Wheel loaders need oil for two jobs at once: one circuit steers while the other lifts the boom, and neither may starve the other. The loader builder wants one tandem hydraulic gear pump, with two pumping sections on one drive and a separate inlet and outlet for each. It bolts to the engine's power take-off, which turns the shaft anticlockwise, seen on the shaft's end. Pressure hoses arrive on one side and suction hoses on the opposite side. The pump works outdoors in mud and is washed down.

The maker is a hydraulics machine shop. It cannot shave or grind tooth flanks, and one fitter builds each pump at a bench.

| Item | Target or limit |
|---|---|
| Volume | 3,000 a year |
| Flow, each circuit | at least 140 l/min at 2,000 rpm and 160 bar |
| Pressure, set by the machine's relief valves | 160 bar steady, 200 bar peaks, both circuits together |
| Take-off speed | 2,000 rpm, at most 2,200 |
| Take-off torque | at most 650 Nm at pressure peaks |
| Room behind the mounting face | 380 x 200 x 180 mm |
| Mass | at most 45 kg |
| Mounting | SAE J744 127-4: pilot 127 mm, four screws on a 114.5 mm square |
| Take-off hub | ISO 14 spline 6 x 26 x 30, square corners, teeth 15 to 50 mm from the mounting face; end thrust up to 4 kN either way |
| Hose flanges | ISO 6162-1: size 32 pressure, size 38 suction |
| Oil | mineral, ISO VG 46, up to 80 °C, filtered to 10 microns |
| Works cost | at most €420 |

The designer's answer:

## Displacement between flow and torque

The flow target needs 140 / 2,000 = 70 cc a turn, or 78 cc if a tenth leaks back. The torque limit sets the ceiling: with about 11% lost to friction, 650 Nm at 200 bar in both sections allows 91 cc each. I aim for 80.

- Ideal torque at 200 bar: 80.4 cc x 20 MPa / 2π = 256 Nm a section, 512 Nm in all.
- With friction I carry 575 Nm in the input shaft and 287 Nm between the sections.

## Two gear pairs in line

| Choice | Alternative | Why it loses |
|---|---|---|
| Two shafts joined by a floating splined coupling | One shaft with both gears | A 60.65 mm gear cannot pass the 35 mm bush between the sections, so the middle casting would have to split |
| One bearing carrier between the sections | Two complete pumps back to back | Two 48 mm covers replace a 70 mm carrier: it still fits at about 371 mm, but adds a casting and a joint to the cost |
| Module 4, 55 mm wide | Module 3.5, 72 mm wide | 378 of the 380 mm length, and 14% more side load on the same journals |
| | Module 5, 35 mm wide | About 196 of the 200 mm width |
| Ductile iron body | Cast aluminium | Stretches over twice as much under pressure; the 45 kg limit leaves room for iron |
| Wrapped bushes | Needle bearings | At 45 mm outside they leave 7 mm of iron between bores, against 13, and cost more |
| Pressed-on side plates | Fixed end clearance | Leakage grows with the cube of the gap, and wear is never taken up |

Each gear has 13 teeth at 25 degrees, on 52 mm centres. Displacement is 2π x 55 x (30.325² − 26² − 11.39²/12) = 80,400 mm³. The tips run 0.075 mm from the pocket wall when centred.

## Side load on short journals

Outlet pressure pushes each gear toward the inlet. Taking 0.8 of full pressure on the gear's projected area, 0.8 x 20 x 60.65 x 55 = 53 kN, or 27 kN a bush. On 35 x 30 mm that is 25 MPa at peak.

The journals are 34.96 mm, small enough for a 1 mm fillet below the 42 mm tooth root. At the gear face, 27 kN on a 23 mm lever bends a solid journal to about 146 MPa. The socket for the coupling opens the bore to 26.8 mm, so it is only 25 mm deep. A 33 mm socket would reach past the bush, and 27 kN x 16 mm on that ring would give about 160 MPa. At 25 mm only the 21 kN that the bush carries beyond the socket's floor bends the ring, and 21 kN x 12 mm gives about 90 MPa.

The coupling's teeth then bear over 17 mm in each socket. 287 Nm at a radius of 12 mm, on 24 teeth that overlap by 1.5 mm, presses them with 39 MPa.

## Keeping the gear faces closed

A bronze plate lies on each side of each gear pair. Two 7.2 mm plates and a 55 mm gear in a 70 mm housing leave 0.6 mm of float. Outlet oil behind the plate presses it on, and a rubber seal shaped like a 3 keeps that oil from the suction side. I estimate 1.16 times the lifting force when new.

The seal is 4.1 mm high in a 3 mm groove, so its squeeze runs from 12 to 27% over the float. A nylon strip keeps the rubber out of the gap. Recesses in the gear side let oil trapped between the teeth escape, with a 7 mm land between outlet and inlet.

## Thrust from the take-off

Up to 4 kN along the shaft would drive a gear into its plate. A sealed 6306 ball bearing in the neck takes it both ways, between shoulders and circlips with 0.03 mm nominal play at each clip. Its width alone may fall 0.12 mm short, so the tolerances must be added up against the gear's 0.3 mm of float each way. The input spline centres on its 25.97 mm root. Its grooves go down to 25 mm to clear the hub's corners; there 575 Nm gives 187 MPa of shear.

## Leak oil goes back to suction

Oil that passes the gear faces feeds the bushes. It returns to the inlets through drillings in both covers, the hollow rear shaft and idlers, and the drilled coupling. The shaft seal therefore holds only suction pressure. Drains and plate seals suit only the take-off's direction, anticlockwise seen on the shaft's end.

## Castings, bolts and ports

One housing casting serves both sections, to save a pattern. Its side walls are 20.6 mm thick. If 200 bar filled the whole pocket width, they would carry 20 x 112.8 x 70 / (2 x 1,220) = 65 MPa on average, dowel holes allowed for.

Four M16 bolts clamp the stack with about 100 kN each. With their zinc flake coating, at a friction of about 0.12, that takes 255 Nm. At 200 bar over the whole area inside a joint ring, the joint opens with 7,490 mm² x 20 MPa = 150 kN. The inlet pad stands 13 mm higher than the outlet pad, so that its screw holes end short of the tie bolts. Dowels sit 6 mm off the centre line, so no casting fits with inlet and outlet swapped.

| Pieces | Material | Process | What it asks of the shape |
|---|---|---|---|
| Covers, carrier, 2 housings | Ductile iron | Sand cast, machined, painted | 1 degree draft, fillets, raised pads |
| Drive shaft, rear shaft, 2 idlers | 20MnCr5 | Forged, turned, hobbed, carburised, ground | Journals below the tooth root; room behind the broached teeth |
| Coupling | 20MnCr5 | Turned, hobbed, carburised | Teeth from end to end |
| 4 side plates | Phosphor bronze | Laser cut, milled, ground | Flat faces, a groove wider than the cutter |
| 4 plate seals | NBR | Compression moulded | Flash kept off the sealing faces |
| 4 backup strips | PA6 | Injection moulded | Even section |
| Support washer | Steel DC01 | Laser cut, zinc plated | Stock thickness |

The shop cannot shave or grind flanks, so the gears get a light second hobbing cut and stay as hardened; only journals, bearing seat, gear faces and tips are ground. Bushes, dowels, O-rings, shaft seal, ball bearing, circlips, tie bolts, lock washers and port caps are bought.

## Building from the front section back

1. Press bushes and dowels into covers and carrier; grease seals and strips into the plates, and O-rings into the housings.
2. Fill the front housing with plate, idler, drive shaft and plate, and close it with the front cover.
3. Fit shaft seal, support washer and circlip, then the ball bearing and its two circlips.
4. Add the carrier and push the coupling into the drive shaft.
5. Add the rear housing with its inner plate, then the gears, outer plate and rear cover.
6. Tighten the four tie bolts crosswise to 255 Nm, test, and cap the ports.

## Check against the brief

| Target | Verdict |
|---|---|
| 3,000 a year | The processes suit this number; assembly time is to be tested |
| Separate circuits | Met: each section has its own gears, inlet and outlet; only leak oil mixes |
| 140 l/min | To be tested: 161 l/min ideal leaves 21 for leakage |
| 160 / 200 bar | Missed until the gear fillets are rounder: the journals have too little margin against fatigue. The bolts hold 400 kN against 150 kN; the walls' bending and dowel-hole notches are still to be worked out |
| 2,000 / 2,200 rpm | To be tested, chiefly the bushes, once their oil film is worked out for 25 MPa at 4 m/s |
| 650 Nm | To be tested: 575 Nm at the assumed friction |
| Room | Met: 345 x 176 x 160 mm, caps included, in 380 x 200 x 180 mm |
| 45 kg | Met: 38.6 kg, though the fitter needs a hoist |
| SAE J744 127-4 | Missed in part: the pilot has the standard's 12.7 mm, as a 6 mm one would fall 6.7 short, but two of the four holes are open slots. Closed ones need a longer neck, so I ask the loader builder whether slots will do |
| Hub spline | Size met; teeth run from 7 to 50 mm, for 15 to 50 asked. Wear is to be tested, and the ball bearing's life worked out under thrust and the side load that the bush's 0.08 mm play lets through |
| Hose flanges | Met: 32 mm bores on 58.7 x 30.2 mm with M10, 38 mm bores on 69.9 x 35.7 mm with M12 |
| Oil | NBR seals suit it; life at 80 °C to be tested |
| Mud and washing | To be tested: the castings are painted except on the port pads, whose bare rims need a coat once the hoses are on, and the tie bolts and their washers have a zinc flake coating, as blackened ones would rust |
| €420 | Not costed, and must be before release; the shared housing, wrapped bushes and single carrier serve it |

One weak spot must go, a second is open, and one trade-off remains. The journals have the smallest margin: I estimate a fatigue safety of about 1.4 at the gear fillet at 200 bar. A broken one takes the steering from a moving loader, so the gear fillets must be rounder, by as much as a fatigue calculation asks; it must also confirm the 25 mm sockets and the input spline's grooves. The plates then seal on a narrower ring round each journal, and the leakage there has to be worked out too. The force holding the plates on falls to an estimated 1.05 times the lifting force once the tooth tips have bedded in. That is too close for an estimate: the pressures on both faces must be worked out, and the seal line moved if a plate could lift. The shaft seal lies behind the ball bearing, so changing it means opening the stack.

The model that follows still has the 1 mm gear fillets and the two slots, and both hold up its release.

design.py (build123d, millimetres) builds the pieces and their assembly, and ends with product, the parts list, where each made piece names the folder of its shop programs. Its other words: bodies: what moves as one, the first standing still; joins: how the copies of a body hold; joints: a tree, each at 0 in the pose drawn; loose: taken away before the rest moves; couples: gears, screws, belts and cables; order: each copy with the way it comes from, and how far; show: about six seconds of the product at work; part_of: the larger machine; yearly: how many are made in a year; spec: the ratings, loads, sizes and flows of such a product.

FILE: design.py
"""Tandem external gear pump, 80 + 80 cc/rev, 160 bar rated and 200 bar peak, 2000 rpm.

 The shaft turns anticlockwise, seen on its end, and oil goes from +y to -y.
Each outlet needs a relief valve in the machine's circuit."""
from math import acos, asin, cos, degrees, pi, radians, sin, sqrt, tan

from build123d import *


# Gears: 2 pi x width x (tip radius^2 - (centres / 2)^2 - base pitch^2 / 12) = 80 cc a turn
MODULE, TEETH, PRESSURE_ANGLE, THINNING = 4, 13, 25, 0.15
CENTRES, GEAR_W, POCKET_D, TIP_D, FORM_D = 52, 55, 60.8, 60.65, 47.15
DRIVE_X, IDLER_X = -CENTRES / 2, CENTRES / 2
SHAFT_D, JOURNAL_D, SEAT_D, JOURNAL_R, LEAD_IN = 35, 34.96, 30.01, 1, 0.3  # journals f7, bearing seat k6
OILWAY_D, CENTRE_HOLE_D, END_CHAMFER = 8, 6, 1  # bore for leak oil and 60 degree centres

# Input: ISO 14 straight-sided spline 6 x 26 f7 x 30 a11 x 6 d10. It centres on its root, and grooves clear the hub's corners
SPLINES, INPUT_ROOT_D, INPUT_TIP_D, INPUT_TOOTH_W, INPUT_SPLINE_L = 6, 25.97, 29.7, 5.94, 44
UNDERCUT_D, UNDERCUT_R, RUN_OUT_R = 25, 0.8, 8
SHAFT_OUT, SPLINE_TURN = 51, 18

# Coupling: an involute spline (module, teeth, pressure angle) in a socket of each driving gear's journal
COUPLING_SPLINE, COUPLING_D, COUPLING_FORM_D, COUPLING_L, COUPLING_BORE, COUPLING_CHAMFER = (1, 24, 25), 26, 22.2, 57, 7, 2.5
SOCKET_D, SOCKET_FORM_D, SOCKET_ROOT_D, SOCKET_DEPTH, SOCKET_DRILL_D = 23, 26.1, 26.6, 25, 22
CHIP_ROOM_D, CHIP_ROOM_L, CHIP_ROOM_R = 26.8, 4.5, 1.25
COUPLING_PLAY = 0.16  # outlasts the hardening of both splines

# Outline of the stack
HALF, CORNER_R, LOBE_X, CREASE, CREASE_R = 62, 17, 77, (63, 38), 6
DRAFT, EDGE_R, BLEND_R = 1, 2, 2.5
BOLT_PITCH, BOLT_D = 90, 16
BOLT_HOLE_D, BOLT_L = 17, 270
HEAD_D, HEAD_H, HEAD_SOCKET, WASHER_HOLE_D, WASHER_D, WASHER_T = 24, 16, 14, 16.2, 24.4, 3.5
REAR_T, EAR_T, CROSS_W, EAR_R, SPOT_FACE_D, SPOT_FACE_DEPTH = 48, 33, 45, 18, 27, 1.5
HOUSING_L, PAD_W, OUTLET_Y = 70, 100, -72.5
INLET_Y = 85.5  # this pad stands higher, so that its screw holes end short of the tie bolts
CARRIER_L, RECESS, RECESS_DEPTH, RECESS_DRAFT = 70, (66, 33), 7, 8
NOTCH_X, NOTCH_W, NOTCH_R = 67, 34, 8

# ISO 6162-1 flange ports, sizes 32 and 38, on pads that are masked in painting:
# bore, bolt pattern, thread and its depth, tap drill and its depth
OUTLET = (32, (58.7, 30.2), (10, 20), (8.5, 24))
INLET = (38, (69.9, 35.7), (12, 27), (10.2, 30))
PORTS = (("outlet", -1, OUTLET_Y, OUTLET), ("inlet", 1, INLET_Y, INLET))
THROAT_W, THROAT_L, PORT_END = 22, 60, 18  # oil ways on both sides of the mesh
CAP_WALL, CAP_BRIM, CAP_DEPTH, CAP_NIB = 1, 3, 14, 1.5
CAP_LAND, CAP_GRIP = 3, 0.3  # the thin wall gives as the cap is pushed in

# Front cover, heights from its joint face. Flange SAE J744 C, four bolts
SHELF_H, SHELF_R, BOSS_H, IDLER_BOSS_H, FLANGE_H = 17, 3, 28, 41, 82
FLANGE_W, FLANGE_T, FLANGE_R, MOUNT_PITCH, MOUNT_D = 143, 15, 5, 114.5, 14.25
PILOT_D, PILOT_H, PILOT_R, MOUTH_CHAMFER = 126.97, 12.7, 0.8, 1  # 127 h8
NECK_D, IDLER_BOSS_D, DRAIN_BOSS, BOSS_R = 90, 62, (84, 36), 5
RIB_T, RIB_FOOT, RIB_TOP, SCALLOP_D, SCALLOP_H, IDLER_STEP_X = 10, 49, 34, 18, 44, 66
COVER_H = FLANGE_H + PILOT_H

# In the neck: DIN 3760 seal, sealed ball bearing 6306, and DIN 471 and 472 circlips. The bearing lies between shoulders and circlips,
# and takes the shaft's end thrust before a side plate can bottom
SEAL_D, SEAL_W, SEAL_Z, LEAK_ROOM_D, LEAK_ROOM_Z, SUPPORT_T = 52, 7, 44, 46, 36, 2
BEARING_BORE, BEARING_D, BEARING_W, BEARING_R, BEARING_Z, INNER_RING_D, SHIELD_D = 30, 72, 19, 1.1, 61.5, 42.6, 59.4
SHOULDER_D, SHOULDER_H, SUPPORT_PLAY, CLIP_PLAY = 64, 1.5, 0.3, 0.03
SEAL_GROOVE, BEARING_GROOVE, SHAFT_GROOVE = (55, 2.15), (75, 2.65), (28.6, 1.6)
# thickness, width of the back, height of the lugs, plier holes, gap
SEAL_CLIP, BEARING_CLIP, SHAFT_CLIP = (2, 4.7, 6.7, 2.5, 7.6), (2.5, 6.4, 7.8, 3, 9.6), (1.5, 3.5, 5, 2, 4.2)
SEAL_CLIP_Z, BEARING_CLIP_Z = SEAL_Z + SEAL_W + SUPPORT_T + SUPPORT_PLAY, BEARING_Z + BEARING_W + CLIP_PLAY
BEARING_GROOVE_Z = BEARING_CLIP_Z + BEARING_CLIP[0] - BEARING_GROOVE[1]

# ISO 3547 bushes, ISO 8734 dowels and leak oil drillings
BUSH_D, BUSH_L, BUSH_FITTED_D, BUSH_SINK, BUSH_BORE_DEPTH = 39, 30, 35.04, 0.5, 37
DOWEL_D, DOWEL_L, DOWEL_OUT, DOWEL_DEPTH, DOWEL_PRESS_D, DOWEL_SLIP_D = 8, 24, 12, 13, 7.98, 8.03
DOWELS = [(side * 68.5, 6) for side in (-1, 1)]  # off the centre line, so that no casting fits with inlet and outlet swapped
DRAIN_D, DRAIN_Y, DRAIN_L, DRAIN_SLANT, DRAIN_MOUTH_D, DRILL_POINT = 5, 26, 40, 28, 10, 0.3

# Side plates and their seals. Oil presses a plate on with 1.16 times the force that lifts it when new, and 1.05 times once the
# tooth tips have bedded in next to the inlet. The bands are offsets from the seal line
PLATE_T, PLATE_D, PLATE_HOLE_D, PLATE_MOUTH_D, WAIST_R, OIL_FILM = 7.2, TIP_D, 35.5, 37, 6, 0.03
RELIEF_W, RELIEF_LAND, RELIEF_DEPTH, RELIEF_R = 11.5, 7, 2, 2  # its corners reach the gears' root circles
FEED_W, FEED_LAND, FEED_DEPTH = 9, 11, 1
SEAL_LINE_R, SEAL_BRIDGE_R, SEAL_BEND_R, SEAL_WRAP = 22.5, 5, 5, 90
GROOVE_BAND, GROOVE_DEPTH = (-2.25, 2.25), 3
BACKUP_BAND, BACKUP_H = (-2.2, -0.9), 2
RUBBER_BAND, RUBBER_H, LEDGE_H = (BACKUP_BAND[1], 0.7), 4.1, 1.6  # it stays squeezed over the whole float of gears and plates
RING_R, RING_CORD, RING_GROOVE_W, RING_GROOVE_DEPTH = 35, 2.65, 3.6, 2  # an ISO 3601 O-ring of 100, laid oval

# Heights of the four joint faces
Z1 = HEAD_H + WASHER_T + EAR_T
Z2 = Z1 + HOUSING_L
Z3 = Z2 + CARRIER_L
Z4 = Z3 + HOUSING_L
REAR_Z, FRONT_Z = (Z1 + Z2) / 2, (Z3 + Z4) / 2

# Along the shafts, from the middle of the gear
JOURNAL_END = HOUSING_L / 2 + BUSH_L + 1
SOCKET_FLOOR = JOURNAL_END - SOCKET_DEPTH
SEAT_START = HOUSING_L / 2 + BEARING_Z
SEAT_END = HOUSING_L / 2 + BEARING_CLIP_Z + SHAFT_CLIP[0] - SHAFT_GROOVE[1]
NOSE_END = HOUSING_L / 2 + FLANGE_H + SHAFT_OUT
SPLINE_START = NOSE_END - INPUT_SPLINE_L

UP = (Align.CENTER, Align.CENTER, Align.MIN)
DOWN = (Align.CENTER, Align.CENTER, Align.MAX)
FLIP = Rot(0, 180, 0)


def polar(r, angle):
    return Vector(r, 0).rotate(Axis.Z, angle)


def turned(points):
    """A body of revolution about z, from the (radius, z) corners of its section."""
    with BuildPart() as body:
        with BuildSketch(Plane.XZ):
            Polygon(*points, align=None)
        revolve(axis=Axis.Z)
    return body.part


def outline():
    """The stack's section: four bolt corners, and a lobe round each gear."""
    x, y = CREASE
    with BuildSketch() as section:
        with BuildLine():
            Polyline((x, -y), (HALF, -HALF), (0, -HALF), (0, HALF), (HALF, HALF), (x, y))
            ThreePointArc((x, y), (LOBE_X, 0), (x, -y))
        make_face()
        mirror(about=Plane.YZ)
        fillet(section.vertices().filter_by(lambda v: abs(abs(v.Y) - y) < 0.1), CREASE_R)
        fillet(section.vertices().filter_by(lambda v: abs(v.Y) > HALF - 0.1), CORNER_R)
    return section.sketch


def drain(x):
    """The plane at the mouth of the drilling from the inlet to the bush bore at x, on a joint face that looks up."""
    lean = Vector(-x, DRAIN_Y).normalized() * sin(radians(DRAIN_SLANT))
    return Plane((0, DRAIN_Y, 0), z_dir=(lean.X, lean.Y, cos(radians(DRAIN_SLANT))))


def joint_holes(*drained):
    """Bush bores, dowel holes and drains under a joint face at z = 0."""
    with BuildPart() as holes:
        with GridLocations(CENTRES, 0, 2, 1):
            Cylinder(BUSH_D / 2, BUSH_BORE_DEPTH, rotation=(0, 0, -90), align=DOWN)
            Cone(BUSH_D / 2, BUSH_D / 2 + BUSH_SINK, BUSH_SINK, rotation=(0, 0, -90), align=DOWN)
        with Locations(DOWELS):
            Cylinder(DOWEL_PRESS_D / 2, DOWEL_DEPTH, align=DOWN)
        for x in drained:
            with Locations(drain(x)):
                add(turned([(0, 0), (DRAIN_D / 2, 0), (DRAIN_D / 2, -DRAIN_L), (0, -DRAIN_L - DRILL_POINT * DRAIN_D)]))
        if drained:
            with Locations((0, DRAIN_Y)):
                Cone(0, DRAIN_MOUTH_D / 2, DRILL_POINT * DRAIN_MOUTH_D, align=DOWN)
    return holes.part


def roof(z, slope=DRAFT):
    """A cast face at height z on the front wall, drafted toward the parting at y = 0."""
    return Plane((0, -HALF, z)).rotated((slope, 0, 0))


def front_casting():
    """The front cover's outside: bolt bosses, neck, idler boss, rib and flange."""
    under = FLANGE_H - FLANGE_T
    with BuildPart() as shelf:
        with BuildSketch():
            Rectangle(2 * HALF, 3 * HALF)
            with GridLocations(2 * BOLT_PITCH, 0, 2, 1):
                RectangleRounded(BOLT_PITCH + 2 * CORNER_R, 2 * (HALF + SHELF_R), CORNER_R, mode=Mode.SUBTRACT)
            with Locations(Location((IDLER_STEP_X, 0), -DRAFT)):
                Rectangle(HALF, 3 * HALF, align=(Align.MIN, Align.CENTER))
        extrude(amount=under)
        split(bisect_by=roof(SHELF_H), keep=Keep.TOP)
        floor = shelf.faces().sort_by(Axis.Z)[:2]
        fillet(floor.edges().filter_by_position(Axis.Y, -HALF - CREASE_R, HALF + CREASE_R), SHELF_R)
    with BuildPart() as base:
        extrude(outline(), under)
        split(bisect_by=roof(BOSS_H), keep=Keep.BOTTOM)
        add(shelf.part, mode=Mode.SUBTRACT)
        fillet({*base.edges(Select.NEW), *base.faces().sort_by(Axis.Z)[-2:].edges()}, EDGE_R)
    with BuildPart() as boss:
        with BuildSketch():
            with Locations(Location((IDLER_X, 0), 180)):
                Circle(IDLER_BOSS_D / 2)
            SlotOverall(*DRAIN_BOSS, rotation=90)
            fillet(vertices().filter_by(lambda v: v.X > 0), BOSS_R)
        extrude(amount=under)
        split(bisect_by=roof(IDLER_BOSS_H), keep=Keep.BOTTOM)
        fillet(boss.faces().sort_by(Axis.Z)[-1].edges(), BOSS_R)
        with Locations((DRIVE_X, 0)):
            Cylinder(NECK_D / 2, FLANGE_H, align=UP)
        fillet(boss.edges(Select.NEW).filter_by(lambda e: e.center().Z > 1), BLEND_R)
    with BuildPart() as flange:
        with BuildSketch(Plane((DRIVE_X, 0, FLANGE_H))):
            h, ridge = FLANGE_W / 2, FLANGE_W / 2 * (1 + tan(radians(DRAFT)))
            Polygon((-h, -h), (h, -h), (ridge, 0), (h, h), (-h, h), (-ridge, 0), align=None)
            fillet(vertices().filter_by(lambda v: abs(v.Y) > 1), FLANGE_R)
        extrude(amount=-2 * FLANGE_T)
        split(bisect_by=roof(under, -DRAFT), keep=Keep.TOP)
        fillet(flange.faces().sort_by(Axis.Z)[0].edges(), EDGE_R / 2)
    with BuildPart() as rib:
        with BuildSketch(Plane.XZ):
            Polygon((0, IDLER_BOSS_H), (RIB_FOOT, IDLER_BOSS_H), (RIB_TOP, under), (0, under), align=None)
        extrude(amount=RIB_T / 2, both=True)
        fillet(rib.edges().filter_by(Plane.XZ).sort_by(Axis.X)[-2:], BLEND_R)
    with BuildPart() as scallop:
        with Locations((-BOLT_PITCH / 2, -BOLT_PITCH / 2)):
            Cylinder(SCALLOP_D / 2, under, rotation=(0, 0, -90), align=UP)
        split(bisect_by=roof(SCALLOP_H, -DRAFT), keep=Keep.BOTTOM)
        fillet(scallop.faces().sort_by(Axis.Z)[-1].edges(), BLEND_R)
        split(bisect_by=roof(BOSS_H), keep=Keep.TOP)
    with BuildPart() as casting:
        add(base.part)
        add(boss.part)
        fillet(casting.edges(Select.NEW).filter_by(lambda e: e.center().Z > 1), BLEND_R)
        add(flange.part)
        fillet(casting.edges(Select.NEW).filter_by(lambda e: e.center().Z < under), BLEND_R)
        add(rib.part)
        fillet(casting.edges(Select.NEW), EDGE_R)
        add(scallop.part, mode=Mode.SUBTRACT)  # the tap runs out beside the neck
        split(bisect_by=Plane.XZ)
        mirror(about=Plane.XZ)
    return casting.part


def mount_slots():
    """The body stands behind the idler side's two screws, so their holes open to the corners."""
    with BuildSketch() as slots:
        for side in (-1, 1):
            inner = Vector(DRIVE_X + MOUNT_PITCH / 2, side * MOUNT_PITCH / 2)
            SlotCenterPoint(inner + Vector(1, side) * MOUNT_D, inner, MOUNT_D)
    return slots.sketch


def make_front_cover():
    with BuildPart() as cover:
        add(front_casting())
        with Locations((DRIVE_X, 0, FLANGE_H)):
            Cylinder(PILOT_D / 2, PILOT_H, align=UP)
        fillet(cover.edges(Select.LAST).filter_by(GeomType.CIRCLE).sort_by(Axis.Z)[0], PILOT_R)
        for d, z in ((BUSH_D, 0), (LEAK_ROOM_D, LEAK_ROOM_Z), (SEAL_D, SEAL_Z),
                     (SHOULDER_D, BEARING_Z - SHOULDER_H), (BEARING_D, BEARING_Z)):
            with Locations((DRIVE_X, 0, z)):
                Cylinder(d / 2, COVER_H, rotation=(0, 0, -90), align=UP, mode=Mode.SUBTRACT)
        chamfer(cover.faces().sort_by(Axis.Z)[-1].edges(), MOUTH_CHAMFER)
        with Locations((DRIVE_X, 0, BEARING_Z - SHOULDER_H)):
            Cone(SEAL_D / 2, (SEAL_D + MOUTH_CHAMFER) / 2, SHOULDER_H, align=DOWN, mode=Mode.SUBTRACT)  # the seal's lead-in
        for (d, w), z in ((SEAL_GROOVE, SEAL_CLIP_Z), (BEARING_GROOVE, BEARING_GROOVE_Z)):
            with Locations((DRIVE_X, 0, z)):
                Cylinder(d / 2, w, align=UP, mode=Mode.SUBTRACT)
        with BuildSketch(Plane.XY.offset(FLANGE_H)):
            add(mount_slots())
            with Locations((DRIVE_X - MOUNT_PITCH / 2, 0)), GridLocations(0, MOUNT_PITCH, 1, 2):
                Circle(MOUNT_D / 2)
        extrude(amount=-FLANGE_T - 1, mode=Mode.SUBTRACT)
        chamfer(cover.edges(Select.NEW).group_by(Axis.Z)[-1], MOUTH_CHAMFER / 2)
        add(FLIP * joint_holes(-DRIVE_X), mode=Mode.SUBTRACT)
        with GridLocations(BOLT_PITCH, BOLT_PITCH, 2, 2):
            Cylinder(BOLT_D / 2, BOSS_H + 1, align=UP, mode=Mode.SUBTRACT)
    return cover.part


def housing_outline(stock=0):
    with BuildSketch() as section:
        add(outline())
        with Locations((0, (INLET_Y + OUTLET_Y) / 2)):
            Rectangle(PAD_W, INLET_Y - OUTLET_Y + 2 * stock)
        fillet(section.vertices().filter_by(lambda v: abs(abs(v.X) - PAD_W / 2) < 0.1 and abs(v.Y) < HALF), BLEND_R)
    return section.sketch


def pocket():
    """The figure-eight gear pocket with its two throats."""
    with BuildSketch() as section:
        with GridLocations(CENTRES, 0, 2, 1):
            Circle(POCKET_D / 2)
        SlotOverall(THROAT_L, THROAT_W, rotation=90)
    return section.sketch


def ring_line(offset=0):
    """The joint ring's oval, or a line beside it."""
    with BuildSketch() as oval:
        SlotCenterToCenter(CENTRES, 2 * (RING_R + offset))
    return oval.face()


def make_gear_housing():
    with BuildPart() as housing:
        extrude(housing_outline() - pocket(), HOUSING_L / 2, both=True)
        with GridLocations(BOLT_PITCH, BOLT_PITCH, 2, 2):
            Hole(BOLT_HOLE_D / 2)
        for side in (1, -1):
            joint = Plane.XY.offset(side * HOUSING_L / 2)
            with BuildSketch(joint), Locations(DOWELS):
                Circle(DOWEL_SLIP_D / 2)
            extrude(amount=-side * DOWEL_DEPTH, mode=Mode.SUBTRACT)
            with BuildSketch(joint):
                add(ring_line(RING_GROOVE_W / 2))
                add(ring_line(-RING_GROOVE_W / 2), mode=Mode.SUBTRACT)
            extrude(amount=-side * RING_GROOVE_DEPTH, mode=Mode.SUBTRACT)
        for _, side, y, (bore, pattern, (thread, depth), (core, core_depth)) in PORTS:
            with Locations(Plane((0, y, 0), x_dir=(1, 0, 0), z_dir=(0, side, 0))):
                Hole(bore / 2, abs(y) - PORT_END)
                with GridLocations(*pattern, 2, 2):
                    CounterSinkHole(thread / 2, (thread + MOUTH_CHAMFER) / 2, depth, 90)
                    Hole(core / 2, core_depth)
    return housing.part


def carrier_casting(stock=0):
    """The carrier as it leaves the sand, with stock on both joint faces."""
    with BuildPart() as recess:
        with BuildSketch(Plane.XZ.offset(HALF)):
            RectangleRounded(*RECESS, 2 * EDGE_R)
        extrude(amount=-RECESS_DEPTH, taper=RECESS_DRAFT)
        fillet(recess.faces().sort_by(Axis.Y)[-1].edges(), BLEND_R)
    with BuildPart() as notch:
        with BuildSketch(Plane.XZ.offset(HALF)), Locations((NOTCH_X - HALF * tan(radians(DRAFT)), 0)):
            RectangleRounded(NOTCH_W, NOTCH_W, NOTCH_R, align=(Align.MIN, Align.CENTER))
        extrude(amount=-HALF, taper=DRAFT)
        mirror(about=Plane.YZ)
    with BuildPart() as casting:
        extrude(outline(), CARRIER_L / 2 + stock, both=True)
        split(bisect_by=Plane.XZ)
        add([recess.part, notch.part], mode=Mode.SUBTRACT)
        fillet(casting.edges(Select.NEW).filter_by(lambda e: e.center().Y < -1), EDGE_R / 2)
        mirror(about=Plane.XZ)
    return casting.part


def make_bearing_carrier():
    with BuildPart() as carrier:
        add(carrier_casting())
        with Locations(Pos(0, 0, CARRIER_L / 2), Pos(0, 0, -CARRIER_L / 2) * FLIP):
            add(joint_holes(), mode=Mode.SUBTRACT)
        with GridLocations(BOLT_PITCH, BOLT_PITCH, 2, 2):
            Hole(BOLT_HOLE_D / 2)
    return carrier.part


def rear_casting():
    """The rear cover's outside: its four corners are stepped down for the bolt heads."""
    with BuildPart() as steps:
        with BuildSketch(Plane.XY.offset(-REAR_T)), GridLocations(CROSS_W + LOBE_X, CROSS_W + LOBE_X, 2, 2):
            RectangleRounded(LOBE_X, LOBE_X, EAR_R)
        extrude(amount=REAR_T - EAR_T - SPOT_FACE_DEPTH, taper=RECESS_DRAFT)
        fillet(steps.edges().group_by(Axis.Z)[-1], BLEND_R)
    with BuildPart() as casting:
        extrude(outline(), -REAR_T)
        draft(casting.faces().filter_by(Axis.Z, reverse=True), Plane.YX, DRAFT)
        add(steps.part, mode=Mode.SUBTRACT)
        fillet({*casting.edges(Select.NEW), *casting.edges().group_by(Axis.Z)[0]}, EDGE_R / 2)
    return casting.part


def make_rear_cover():
    with BuildPart() as cover:
        add(rear_casting())
        add(joint_holes(DRIVE_X, IDLER_X), mode=Mode.SUBTRACT)
        with Locations((0, 0, -EAR_T)), GridLocations(BOLT_PITCH, BOLT_PITCH, 2, 2):
            Hole(BOLT_HOLE_D / 2)
            Cylinder(SPOT_FACE_D / 2, REAR_T, align=DOWN, mode=Mode.SUBTRACT)
    return cover.part


def toothed(module, teeth, angle, thinning, form, corner, tip):
    """Involute teeth, one of them on +x. The flanks run from diameter form to corner, and arcs through root and tip join them."""
    alpha, pitch_d, step = radians(angle), module * teeth, 360 / teeth
    thick, root = module * pi / 2 - thinning, pitch_d - 2.5 * module
    diameters = [form + (corner - form) * (k / 5) ** 1.5 for k in range(6)]
    rolls = [acos(pitch_d * cos(alpha) / d) for d in diameters]
    flank = [(d / 2, degrees(thick / pitch_d + tan(alpha) - alpha - tan(t) + t)) for d, t in zip(diameters, rolls)]
    with BuildSketch() as section:
        with BuildLine():
            for at in (k * step for k in range(teeth)):
                rise, fall = ([polar(r, at + side * a) for r, a in flank] for side in (-1, 1))
                Spline(*rise)
                ThreePointArc(rise[-1], polar(tip / 2, at), fall[-1])
                Spline(*fall)
                ThreePointArc(fall[0], polar(root / 2, at + step / 2), rise[0].rotate(Axis.Z, step))
        make_face()
    return section.sketch


def gear_section():
    return toothed(MODULE, TEETH, PRESSURE_ANGLE, THINNING, FORM_D, TIP_D, TIP_D)


def coupling_section(play=0):
    return toothed(*COUPLING_SPLINE, play, COUPLING_FORM_D, SOCKET_FORM_D, SOCKET_ROOT_D)


def socket_section():
    with BuildSketch() as section:
        add(coupling_section())
        Circle(SOCKET_D / 2)
    return section.sketch


def spline_gap():
    """The input spline's gap that lies on +x."""
    half, reach = 180 / SPLINES, UNDERCUT_D / 2 + UNDERCUT_R
    foot = polar(reach, half - degrees(asin((INPUT_TOOTH_W / 2 + UNDERCUT_R) / reach)))
    head = foot + polar(INPUT_TIP_D - INPUT_ROOT_D, half)
    with BuildSketch() as gap:
        Polygon((0, 0), (head.X, 0), head, foot, align=None)
        Circle(INPUT_ROOT_D / 2, mode=Mode.SUBTRACT)
        SlotCenterPoint((foot + head) / 2, foot, 2 * UNDERCUT_R)
        mirror(about=Plane.XZ)
    return gap.sketch


# The two kinds of shaft end, and the socket's bore with its 60 degree mouth, as (radius, distance from the gear's middle)
NOSE_R, SOCKET_MOUTH = INPUT_TIP_D / 2, (CHIP_ROOM_D - SOCKET_D) / 2 * sqrt(3)
PLAIN = [(JOURNAL_D / 2, JOURNAL_END - END_CHAMFER), (JOURNAL_D / 2 - END_CHAMFER, JOURNAL_END)]
NOSE = [(JOURNAL_D / 2, SEAT_START - END_CHAMFER), (JOURNAL_D / 2 - LEAD_IN, SEAT_START), (SEAT_D / 2, SEAT_START),
        (SEAT_D / 2, SEAT_END), (NOSE_R, SEAT_END + SHAFT_GROOVE[1]), (NOSE_R, NOSE_END - END_CHAMFER), (NOSE_R - END_CHAMFER, NOSE_END)]
SOCKET = [(SOCKET_DRILL_D / 2, SOCKET_FLOOR), (CHIP_ROOM_D / 2, SOCKET_FLOOR), (CHIP_ROOM_D / 2, SOCKET_FLOOR + CHIP_ROOM_L),
          (SOCKET_D / 2, SOCKET_FLOOR + CHIP_ROOM_L), (SOCKET_D / 2, JOURNAL_END - SOCKET_MOUTH), (CHIP_ROOM_D / 2, JOURNAL_END)]


def circles_at(part, z):
    return part.edges().filter_by(GeomType.CIRCLE).filter_by_position(Axis.Z, z - 0.01, z + 0.01).sort_by(SortBy.RADIUS)


def socket():
    """The room for the coupling in a journal on +z; the broach runs out behind the teeth."""
    with BuildPart() as room:
        add(turned([(0, SOCKET_FLOOR - SOCKET_DRILL_D / 2 * tan(radians(20))), *SOCKET, (0, JOURNAL_END)]))
        fillet([circles_at(room, SOCKET_FLOOR + z)[-1] for z in (0, CHIP_ROOM_L)], CHIP_ROOM_R)
        extrude(Pos(0, 0, SOCKET_FLOOR + CHIP_ROOM_L / 2) * socket_section(), SOCKET_DEPTH, dir=(0, 0, 1))
    return room.part


def gear_shaft(upper, oilway=0):
    """A gear in one piece with its two shaft ends."""
    top = upper[-1][1]
    mouth = max(CENTRE_HOLE_D, oilway + END_CHAMFER) / 2
    with BuildPart() as shaft:
        add(turned([(0, -JOURNAL_END), *[(r, -z) for r, z in reversed(PLAIN)], *upper, (0, top)]))
        extrude(gear_section(), GEAR_W / 2, both=True)
        fillet(shaft.edges(Select.NEW).filter_by(GeomType.CIRCLE), JOURNAL_R)
        with Locations(Pos(0, 0, top), Pos(0, 0, -JOURNAL_END) * FLIP):
            Cone(0, mouth, mouth * sqrt(3), align=DOWN, mode=Mode.SUBTRACT)
        if oilway:
            Hole(oilway / 2)
    return shaft.part


def make_drive_shaft():
    with BuildPart() as flute:
        gap = Pos(0, 0, SPLINE_START) * spline_gap()
        extrude(gap, INPUT_SPLINE_L, dir=(0, 0, 1))
        revolve(gap, Axis((INPUT_ROOT_D / 2 + RUN_OUT_R, 0, SPLINE_START), (0, -1, 0)), 50)
    with BuildPart() as shaft:
        add(gear_shaft(NOSE))
        fillet(circles_at(shaft, SEAT_START)[0], JOURNAL_R)
        with BuildSketch(Plane.XY.offset(SEAT_END)):
            Circle(SHAFT_D / 2)
            Circle(SHAFT_GROOVE[0] / 2, mode=Mode.SUBTRACT)
        extrude(amount=SHAFT_GROOVE[1], mode=Mode.SUBTRACT)
        with PolarLocations(0, SPLINES, 180 / SPLINES):
            add(flute.part, mode=Mode.SUBTRACT)
        add(FLIP * socket(), mode=Mode.SUBTRACT)
    return shaft.part


def make_rear_shaft():
    with BuildPart() as shaft:
        add(gear_shaft(PLAIN, OILWAY_D))
        add(socket(), mode=Mode.SUBTRACT)
    return shaft.part


def make_idler():
    return gear_shaft(PLAIN, OILWAY_D)


def make_coupling():
    """Splined from end to end, and drilled for the leak oil. It floats between the floors of the two sockets."""
    with BuildPart() as coupling:
        Cylinder(COUPLING_D / 2, COUPLING_L)
        chamfer(coupling.edges().filter_by(GeomType.CIRCLE), COUPLING_CHAMFER)
        extrude(coupling_section(COUPLING_PLAY), COUPLING_L, both=True, mode=Mode.INTERSECT)
        Hole(COUPLING_BORE / 2)
    return coupling.part


def plate_outline():
    wrap = 180 - degrees(acos(IDLER_X / (PLATE_D / 2 + WAIST_R)))
    with BuildSketch() as section:
        with BuildLine():
            rim = CenterArc((IDLER_X, 0), PLATE_D / 2, -wrap, 2 * wrap)
            for end, side in ((rim @ 0, -1), (rim @ 1, 1)):
                RadiusArc(end, (-end.X, end.Y), side * WAIST_R)
            mirror(rim, about=Plane.YZ)
        make_face()
    return section.sketch


def seal_line(offset):
    """The 3 that parts outlet pressure from suction behind a side plate; a positive offset lies on the pressure side."""
    axis = Vector(IDLER_X, 0)
    bridge = Vector(0, -sqrt((SEAL_LINE_R + SEAL_BRIDGE_R) ** 2 - IDLER_X ** 2))
    r = SEAL_LINE_R + offset
    with BuildLine() as line:
        middle = TangentArc(bridge + (0, SEAL_BRIDGE_R - offset), axis + (bridge - axis).normalized() * r, tangent=(1, 0))
        wrap = TangentArc(middle @ 1, axis + polar(r, SEAL_WRAP), tangent=middle % 1)
        bend = JernArc(wrap @ 1, wrap % 1, SEAL_BEND_R - offset, -90)
        PolarLine(bend @ 1, PLATE_D / 2 - SEAL_LINE_R, SEAL_WRAP)
        mirror(about=Plane.YZ)
    return line.wire()


def seal_band(band):
    """The strip between two offsets of the seal line, out to the plate's rim."""
    inner, outer = (seal_line(offset) for offset in band)
    with BuildSketch() as strip:
        with BuildLine():
            add([inner, outer])
            for a, b in zip(*(sorted((side @ 0, side @ 1), key=lambda v: v.X) for side in (inner, outer))):
                Line(a, b)
        make_face()
        add(plate_outline(), mode=Mode.INTERSECT)
    return strip.sketch


def recesses(width, land):
    """A pair of recesses at a plate's waist, one open to the inlet and one to the outlet."""
    with BuildSketch() as pair:
        with GridLocations(0, land + THROAT_W, 1, 2):
            RectangleRounded(width, THROAT_W, RELIEF_R)
    return pair.sketch


def make_side_plate():
    """The gears run on z = 0."""
    with BuildPart() as plate:
        extrude(plate_outline(), PLATE_T)
        with Locations(FLIP), GridLocations(CENTRES, 0, 2, 1):
            CounterSinkHole(PLATE_HOLE_D / 2, PLATE_MOUTH_D / 2, counter_sink_angle=90)  # clears the journal's fillet
        extrude(recesses(RELIEF_W, RELIEF_LAND), RELIEF_DEPTH, mode=Mode.SUBTRACT)  # frees the oil trapped in the mesh
        back = Plane.XY.offset(PLATE_T)
        extrude(back * recesses(FEED_W, FEED_LAND), -FEED_DEPTH, mode=Mode.SUBTRACT)  # lets oil into the seal's groove
        extrude(back * seal_band(GROOVE_BAND), -GROOVE_DEPTH, mode=Mode.SUBTRACT)
    return plate.part


def make_plate_seal():
    """Its ledge lifts the backup strip against the cover, across the gap behind the plate."""
    with BuildPart() as seal:
        extrude(seal_band((BACKUP_BAND[0], RUBBER_BAND[1])), LEDGE_H)
        extrude(seal_band(RUBBER_BAND), RUBBER_H)
    return seal.part


def make_backup_strip():
    with BuildPart() as strip:
        extrude(seal_band(BACKUP_BAND), BACKUP_H)
    return strip.part


def make_joint_ring():
    with BuildPart() as ring:
        with BuildSketch(Plane.YZ), Locations((RING_R, 0)):
            Circle(RING_CORD / 2)
        sweep(path=ring_line().outer_wire())
    return ring.part


def port_cap(bore):
    """A shipping plug: its brim lies on z = 0, a short land grips the port, and the rest tapers."""
    r = (bore + CAP_GRIP) / 2
    with BuildPart() as cap:
        with BuildSketch():
            Circle(bore / 2 + CAP_BRIM)
            with Locations((bore / 2 + CAP_BRIM, 0)):
                Circle(CAP_NIB)
            fillet(vertices().filter_by(lambda v: abs(v.Y) > 0.1), CAP_BRIM)
        extrude(amount=CAP_WALL)
        fillet(cap.edges().group_by(Axis.Z)[-1], 0.8 * CAP_WALL)
        Cylinder(r, CAP_LAND, align=DOWN)
        extrude(cap.faces().sort_by(Axis.Z)[0], CAP_DEPTH - CAP_LAND, taper=3 * DRAFT)
        fillet(cap.edges().sort_by(Axis.Z)[0], EDGE_R)
        with BuildSketch(Plane.XY.offset(CAP_WALL)):
            Circle(bore / 2 - CAP_WALL)
        extrude(amount=-CAP_DEPTH, taper=2 * DRAFT, mode=Mode.SUBTRACT)
        fillet(cap.edges(Select.LAST).filter_by(GeomType.CIRCLE), CAP_WALL / 2)
    return cap.part


def make_outlet_cap():
    return port_cap(OUTLET[0])


def make_inlet_cap():
    return port_cap(INLET[0])


SUPPORT_D, SUPPORT_HOLE_D = SEAL_D - 0.4, SHAFT_D + 2


def make_support_washer():
    with BuildPart() as washer:
        Cylinder(SUPPORT_D / 2, SUPPORT_T, align=UP)
        Hole(SUPPORT_HOLE_D / 2)
    return washer.part


def make_bush():
    with BuildPart() as bush:
        Cylinder(BUSH_D / 2, BUSH_L, align=UP)
        Hole(BUSH_FITTED_D / 2)
        chamfer(bush.edges().filter_by(GeomType.CIRCLE), 0.4)
        with Locations((0, -BUSH_D / 2)):
            Box(0.4, BUSH_D, 3 * BUSH_L, mode=Mode.SUBTRACT)  # the joint lies away from the load
    return bush.part


def make_dowel():
    with BuildPart() as pin:
        Cylinder(DOWEL_D / 2, DOWEL_L, align=UP)
        chamfer(pin.edges().filter_by(GeomType.CIRCLE), 0.8)
    return pin.part


def make_shaft_seal():
    """The air side lies on z = 0, and the lip is smaller than the journal that it presses on."""
    r, room, w = SHAFT_D / 2, (SEAL_D - SHAFT_D) / 2, SEAL_W
    case = [(0.93, 0), (1, 0.1), (1, 0.9), (0.93, 1), (0.72, 1), (0.72, 0.28)]
    lip = [(0.3, 0.28), (0.25, 0.42), (0.4, 0.66), (0.3, 0.95), (0.23, 0.95), (-0.03, 0.72), (0.2, 0.28), (0.22, 0)]
    return turned([(r + a * room, b * w) for a, b in case] + [(r + a * w, b * w) for a, b in lip])


def make_bearing_inner_ring():
    with BuildPart() as ring:
        Cylinder(INNER_RING_D / 2, BEARING_W, align=UP)
        with Locations((0, 0, BEARING_W / 2)):
            Cylinder(SHIELD_D / 2 - 0.05, 0.7 * BEARING_W - 0.1)  # balls and cage, with their play
        Hole(BEARING_BORE / 2)
        chamfer(ring.edges().filter_by(GeomType.CIRCLE).group_by(SortBy.RADIUS)[0], BEARING_R)
    return ring.part


def make_bearing_outer_ring():
    with BuildPart() as ring:
        Cylinder(BEARING_D / 2, BEARING_W, align=UP)
        chamfer(ring.edges().filter_by(GeomType.CIRCLE), BEARING_R)
        Hole(INNER_RING_D / 2 + 0.05)
        with Locations((0, 0, 0), (0, 0, BEARING_W)):
            Cylinder(SHIELD_D / 2, 1, mode=Mode.SUBTRACT)  # its seals lie a little below the faces
        with Locations((0, 0, BEARING_W / 2)):
            Cylinder(SHIELD_D / 2, 0.7 * BEARING_W, mode=Mode.SUBTRACT)
    return ring.part


def make_circlip(groove, thick, back, lug, hole, gap):
    r = groove / 2
    with BuildPart() as clip:
        with BuildSketch():
            Circle(r)
            with Locations((0, -0.2 * back)):
                Circle(r - 0.8 * back, mode=Mode.SUBTRACT)
            with Locations((0, -r)):
                RectangleRounded(gap + 4 * hole, 2 * lug, hole / 2)
            Circle(r, mode=Mode.INTERSECT)
            Rectangle(gap, groove, align=(Align.CENTER, Align.MAX), mode=Mode.SUBTRACT)
            with Locations((0, lug - hole - r)), GridLocations(gap + 2 * hole, 0, 2, 1):
                Circle(hole / 2, mode=Mode.SUBTRACT)
        extrude(amount=thick)
    return clip.part


def make_shaft_circlip():
    r, (thick, back, lug, hole, gap) = SHAFT_GROOVE[0] / 2, SHAFT_CLIP
    with BuildPart() as clip:
        with BuildSketch():
            with Locations((0, 0.2 * back)):
                Circle(r + 0.8 * back)
            RectangleRounded(gap + 4 * hole, r + lug, hole / 2, align=(Align.CENTER, Align.MAX))
            Circle(r, mode=Mode.SUBTRACT)
            Rectangle(gap, 2 * r, align=(Align.CENTER, Align.MAX), mode=Mode.SUBTRACT)
            with Locations((0, hole - lug - r)), GridLocations(gap + 2 * hole, 0, 2, 1):
                Circle(hole / 2, mode=Mode.SUBTRACT)
        extrude(amount=thick)
    return clip.part


def make_tie_bolt():
    with BuildPart() as bolt:
        Cylinder(HEAD_D / 2, HEAD_H, align=UP)
        chamfer(bolt.edges().sort_by(Axis.Z)[-1], 1.5)
        Cylinder(BOLT_D / 2, BOLT_L, align=DOWN)
        chamfer(bolt.edges().sort_by(Axis.Z)[0], 0.6)
        with BuildSketch(Plane.XY.offset(HEAD_H)):
            RegularPolygon(HEAD_SOCKET / 2, 6, major_radius=False)
        extrude(amount=-0.55 * HEAD_H, mode=Mode.SUBTRACT)
    return bolt.part


def make_lock_washer():
    with BuildPart() as washer:
        Cylinder(WASHER_D / 2, WASHER_T, align=UP)
        Hole(WASHER_HOLE_D / 2)
        with Locations(Location((WASHER_D / 2, 0, WASHER_T / 2), (30, 0, 0))):
            Box(WASHER_D / 2, 0.5, 4 * WASHER_T, mode=Mode.SUBTRACT)
    return washer.part


if __name__ == "__main__":
    housing, idler, ring, dowel = make_gear_housing(), make_idler(), make_joint_ring(), make_dowel()
    plate, seal, backup = make_side_plate(), make_plate_seal(), make_backup_strip()
    bush, bolt, washer = make_bush(), make_tie_bolt(), make_lock_washer()
    outlet_cap, inlet_cap = make_outlet_cap(), make_inlet_cap()
    joints = [Pos(0, 0, Z1) * FLIP, Pos(0, 0, Z2), Pos(0, 0, Z3) * FLIP, Pos(0, 0, Z4)]  # z points away from the gears
    plates = [joint * Pos(0, 0, (GEAR_W - HOUSING_L) / 2 + OIL_FILM) for joint in joints]
    grooves = [place * Pos(0, 0, PLATE_T - GROOVE_DEPTH) for place in plates]
    corners = GridLocations(BOLT_PITCH, BOLT_PITCH, 2, 2).locations
    neck = Pos(DRIVE_X, 0, Z4)
    drive_turn, idler_turn = Rot(0, 0, SPLINE_TURN), Rot(0, 0, -SPLINE_TURN)
    assembly = Compound(children=[
        Pos(0, 0, Z1) * make_rear_cover(),  # Rear cover-1
        *[Pos(0, 0, z) * housing for z in (REAR_Z, FRONT_Z)],  # Gear housing
        Pos(0, 0, (Z2 + Z3) / 2) * make_bearing_carrier(),  # Bearing carrier-1
        Pos(0, 0, Z4) * make_front_cover(),  # Front cover-1
        Pos(DRIVE_X, 0, FRONT_Z) * drive_turn * make_drive_shaft(),  # Drive shaft-1
        Pos(DRIVE_X, 0, REAR_Z) * drive_turn * make_rear_shaft(),  # Rear shaft-1
        Pos(DRIVE_X, 0, (Z2 + Z3) / 2) * drive_turn * make_coupling(),  # Coupling-1
        *[Pos(IDLER_X, 0, z) * idler_turn * idler for z in (REAR_Z, FRONT_Z)],  # Idler
        *[place * plate for place in plates],  # Side plate
        *[place * seal for place in grooves],  # Plate seal
        *[joint * FLIP * backup for joint in joints],  # Backup strip
        *[joint * Pos(0, 0, RING_CORD / 2 - RING_GROOVE_DEPTH) * ring for joint in joints],  # Joint ring
        *[joint * Pos(x, 0, BUSH_SINK) * bush for joint in joints for x in (DRIVE_X, IDLER_X)],  # Bush
        *[joint * Pos(x, y, -DOWEL_OUT) * dowel for joint in joints for x, y in DOWELS],  # Dowel
        neck * Pos(0, 0, SEAL_Z + SEAL_W) * FLIP * make_shaft_seal(),  # Shaft seal-1
        neck * Pos(0, 0, SEAL_Z + SEAL_W) * make_support_washer(),  # Support washer-1
        neck * Pos(0, 0, SEAL_CLIP_Z) * make_circlip(SEAL_GROOVE[0], *SEAL_CLIP),  # Seal circlip-1
        neck * Pos(0, 0, BEARING_Z) * make_bearing_inner_ring(),  # Bearing inner ring-1
        neck * Pos(0, 0, BEARING_Z) * make_bearing_outer_ring(),  # Bearing outer ring-1
        neck * Pos(0, 0, BEARING_CLIP_Z) * make_shaft_circlip(),  # Shaft circlip-1
        neck * Location((0, 0, BEARING_CLIP_Z), 205) * make_circlip(BEARING_GROOVE[0], *BEARING_CLIP),  # Bearing circlip-1
        *[at * Pos(0, 0, HEAD_H) * washer for at in corners],  # Lock washer
        *[at * Pos(0, 0, HEAD_H) * FLIP * bolt for at in corners],  # Tie bolt
        *[Location((0, OUTLET_Y, z), (90, 0, -12)) * outlet_cap for z in (REAR_Z, FRONT_Z)],  # Outlet cap
        *[Location((0, INLET_Y, z), (-90, 0, 0)) * inlet_cap for z in (REAR_Z, FRONT_Z)],  # Inlet cap
    ])


def copies(name, *numbers):
    return [f"{name}-{n}" for n in numbers]


def put(names, travel, way=(0, 0, 1)):
    return {"put": names, "from": way, "travel": travel}


def sealed_plate(n):
    """A side plate takes its seal and backup strip at the bench, and goes into the near end of the pocket with them facing out."""
    back = (0, 0, -1 if n % 2 else 1)
    steps = [{"put": [f"Side plate-{n}"]}, put([f"Plate seal-{n}"], 10, back), put([f"Backup strip-{n}"], 10, back)]
    return [{"group": f"plate {n}", "steps": steps}, put([f"@plate {n}"], 150, back), put([f"Joint ring-{n}"], 150, back)]


IRON, GEAR_STEEL, BRONZE, NITRILE = "ductile iron", "case-hardening steel 20MnCr5", "phosphor bronze", "rubber NBR"
MADE = {
    **dict.fromkeys(("Front cover", "Gear housing", "Bearing carrier", "Rear cover"), {"material": IRON, "finish": "black paint"}),
    # journals, bearing seat, gear faces and tips are ground; tooth flanks and splines stay as hardened
    **dict.fromkeys(("Drive shaft", "Rear shaft", "Idler"), {"material": GEAR_STEEL, "finish": "ground steel"}),
    "Coupling": {"material": GEAR_STEEL, "finish": "steel"},
    "Side plate": {"material": BRONZE, "finish": "bronze"},
    "Plate seal": {"material": NITRILE, "finish": "black rubber"},
    "Backup strip": {"material": "PA6", "finish": "white plastic"},
    "Support washer": {"material": "steel DC01", "finish": "zinc steel"},
}
BEARING = {"bought": "deep groove ball bearing 6306 sealed, 30 x 72 x 19, 29.6 kN", "material": "bearing steel 100Cr6", "finish": "ground steel"}
CLIP = {"material": "spring steel", "finish": "blackened spring steel", "flexible": True}
PLUG = {"material": "LDPE", "finish": "#b4b4b8 plastic", "flexible": True}
PRESSED = {host: [copy for n in numbers for copy in (f"Bush-{n}", f"Dowel-{n}")]
           for host, numbers in (("Rear cover-1", (1, 2)), ("Bearing carrier-1", (3, 4, 5, 6)), ("Front cover-1", (7, 8)))}
CAPS = [(f"{port.title()} cap-{n}", f"{port} cap {n}", side, [0, y, z]) for port, side, y, _ in PORTS for n, z in ((1, REAR_Z), (2, FRONT_Z))]
BELOW = (0, 0, -1)

product = {
    "name": "Tandem hydraulic gear pump, 80 + 80 cc/rev",
    "yearly": 3000,
    "part_of": "wheel loader",
    "pieces": {
        **{name: {"folder": name.lower().replace(" ", "_"), **entry} for name, entry in MADE.items()},
        "Bush": {"bought": "wrapped composite bush 35 x 39 x 30", "material": "mild steel strip with sintered bronze and PTFE lining",
                 "finish": "tin-plated steel", "grams": 52},
        "Dowel": {"bought": "hardened dowel pin 8 m6 x 24, steel, ISO 8734", "material": "hardened steel, 60 HRC", "finish": "ground steel", "grams": 9.5},
        "Joint ring": {"bought": "O-ring 100 x 2.65, ISO 3601, NBR 90", "material": NITRILE, "finish": "black rubber", "grams": 2.2},
        "Shaft seal": {"bought": "rotary shaft seal 35 x 52 x 7, type A, nbr", "material": "rubber", "finish": "black rubber", "grams": 18},
        "Seal circlip": {"bought": "bore circlip DIN 472 52 x 2, groove 55 x 2.15", "grams": 8.8, **CLIP},
        "Bearing circlip": {"bought": "bore circlip DIN 472 72 x 2.5, groove 75 x 2.65", "grams": 20, **CLIP},
        "Shaft circlip": {"bought": "shaft circlip DIN 471 30 x 1.5, groove 28.6 x 1.6", "grams": 3.2, **CLIP},
        "Bearing inner ring": {**BEARING, "grams": 168},
        "Bearing outer ring": {**BEARING, "grams": 182},
        "Outlet cap": {"bought": "flanged protective plug for a bore of 32, LDPE", "grams": 2.5, **PLUG},
        "Inlet cap": {"bought": "flanged protective plug for a bore of 38, LDPE", "grams": 3, **PLUG},
        # bolts and washers are coated with zinc flake, as electroplating can embrittle class 12.9
        "Tie bolt": {"bought": f"ISO4762 M{BOLT_D}x{BOLT_L}", "material": "alloy steel, class 12.9", "finish": "zinc steel"},
        "Lock washer": {"bought": "spring lock washer M16, DIN 7980, square section, 16.2 x 24.4 x 3.5", "material": "spring steel", "finish": "zinc steel", "grams": 7},
    },
    "bodies": {
        "casing": ["Front cover-1"],  # with the side plates, which float 0.3 along the shafts
        "drive": ["Drive shaft-1", "Coupling-1", "Rear shaft-1", "Bearing inner ring-1", "Shaft circlip-1"],  # the splines have play
        "rear idler": ["Idler-1"],
        "front idler": ["Idler-2"],
        **{body: [cap] for cap, body, _, _ in CAPS},
    },
    "joins": [
        # bushes and shaft seal are sold oversize, and are drawn as they sit in their bores
        *[[part, host, "press"] for host, parts in PRESSED.items() for part in parts],
        ["Shaft seal-1", "Front cover-1", "press"],
        ["Bearing inner ring-1", "Drive shaft-1", "press"],
        # circlips are fitted with pliers and spring into their grooves
        ["Seal circlip-1", "Front cover-1", "snap"],
        ["Bearing circlip-1", "Front cover-1", "snap"],
        ["Shaft circlip-1", "Drive shaft-1", "snap"],
    ],
    "joints": [
        # the shafts turn either way, but plate seals and drains suit only the positive way of the drive
        *[{"name": body, "type": "hinge", "on": "casing", "moves": body, "at": [x, 0, z], "axis": [0, 0, 1]}
          for body, x, z in (("drive", DRIVE_X, FRONT_Z), ("front idler", IDLER_X, FRONT_Z), ("rear idler", IDLER_X, REAR_Z))],
        *[{"name": body, "type": "slide", "on": "casing", "moves": body, "at": at, "axis": [0, side, 0],
           "range": [0, 80], "loose": True} for _, body, side, at in CAPS],
    ],
    "couples": [
        {"follows": "front idler", "drive": "drive", "ratio": -1, "between": ["Idler-2", "Drive shaft-1"]},
        {"follows": "rear idler", "drive": "drive", "ratio": -1, "between": ["Idler-1", "Rear shaft-1"]},
    ],
    "order": [
        # rings and plate seals are stuck in their grooves with grease, and the washers go in on the bolts
        {"put": ["Gear housing-2"]}, *sealed_plate(3), put(["Idler-2"], 110), put(["Drive shaft-1"], 140), *sealed_plate(4),
        {"group": "front", "steps": [{"put": ["Front cover-1"]}, put(PRESSED["Front cover-1"], 40, BELOW)]},
        put(["@front"], 150),
        # the seal goes on over a sleeve, and the drive shaft's free tail stands on the press table as the bearing is pressed home
        put(["Shaft seal-1"], 100), put(["Support washer-1"], 100), put(["Seal circlip-1"], 100),
        put(["Bearing inner ring-1", "Bearing outer ring-1"], 80), put(["Shaft circlip-1"], 60), put(["Bearing circlip-1"], 60),
        {"group": "carrier", "steps": [{"put": ["Bearing carrier-1"]}, put(PRESSED["Bearing carrier-1"][:4], 40, BELOW),
                                       put(PRESSED["Bearing carrier-1"][4:], 40)]},
        put(["@carrier"], 60, BELOW), put(["Coupling-1"], 90, BELOW),
        {"group": "rear section", "steps": [{"put": ["Gear housing-1"]}, *sealed_plate(2)]},
        put(["@rear section"], 30, BELOW), put(["Rear shaft-1"], 110, BELOW), put(["Idler-1"], 140, BELOW), *sealed_plate(1),
        {"group": "rear", "steps": [{"put": ["Rear cover-1"]}, put(PRESSED["Rear cover-1"], 40)]},
        put(["@rear"], 60, BELOW),
        put(copies("Lock washer", 1, 2, 3, 4), 20, BELOW), put(copies("Tie bolt", 1, 2, 3, 4), BOLT_L + 20, BELOW),
        put(copies("Outlet cap", 1, 2), 20, (0, -1, 0)), put(copies("Inlet cap", 1, 2), 20, (0, 1, 0)),
    ],
    "show": [
        {"move": {body: 80 for _, body, _, _ in CAPS}, "seconds": 1.5},
        {"move": {"drive": 720}, "seconds": 4.5, "steady": True},
    ],
    "spec": {
        "size": [176, 160, 396],
        "grams": 38600,
        # two of the flange's four holes are open slots
        "mates": [["Front cover-1", "SAE J744 127-4 flange"], ["Drive shaft-1", "ISO 14 spline 6 x 26 x 30"],
                  *[[f"Gear housing-{n}", f"flange port {size}", [0, y, z], [0, side, 0]]
                    for size, (_, side, y, _) in zip(("1 1/4", "1 1/2"), PORTS) for n, z in ((1, REAR_Z), (2, FRONT_Z))]],
        # both sections at peak pressure, with a tenth lost to friction
        "loads": [{"joint": "drive", "newton_metres": 575}, *[{"in": name, "bar": 200} for name in copies("Gear housing", 1, 2)]],
        # oil at tank pressure flows up to the gears, is carried round in their gaps, and flows on from them
        "flows": [flow for z in (REAR_Z, FRONT_Z) for flow in (
            {"of": "mineral oil", "bar": 1, "in": [0, INLET_Y - 20, z], "out": [0, PORT_END, z]},
            {"of": "mineral oil", "bar": 200, "in": [0, -PORT_END, z], "out": [0, OUTLET_Y + 20, z]})],
    },
}
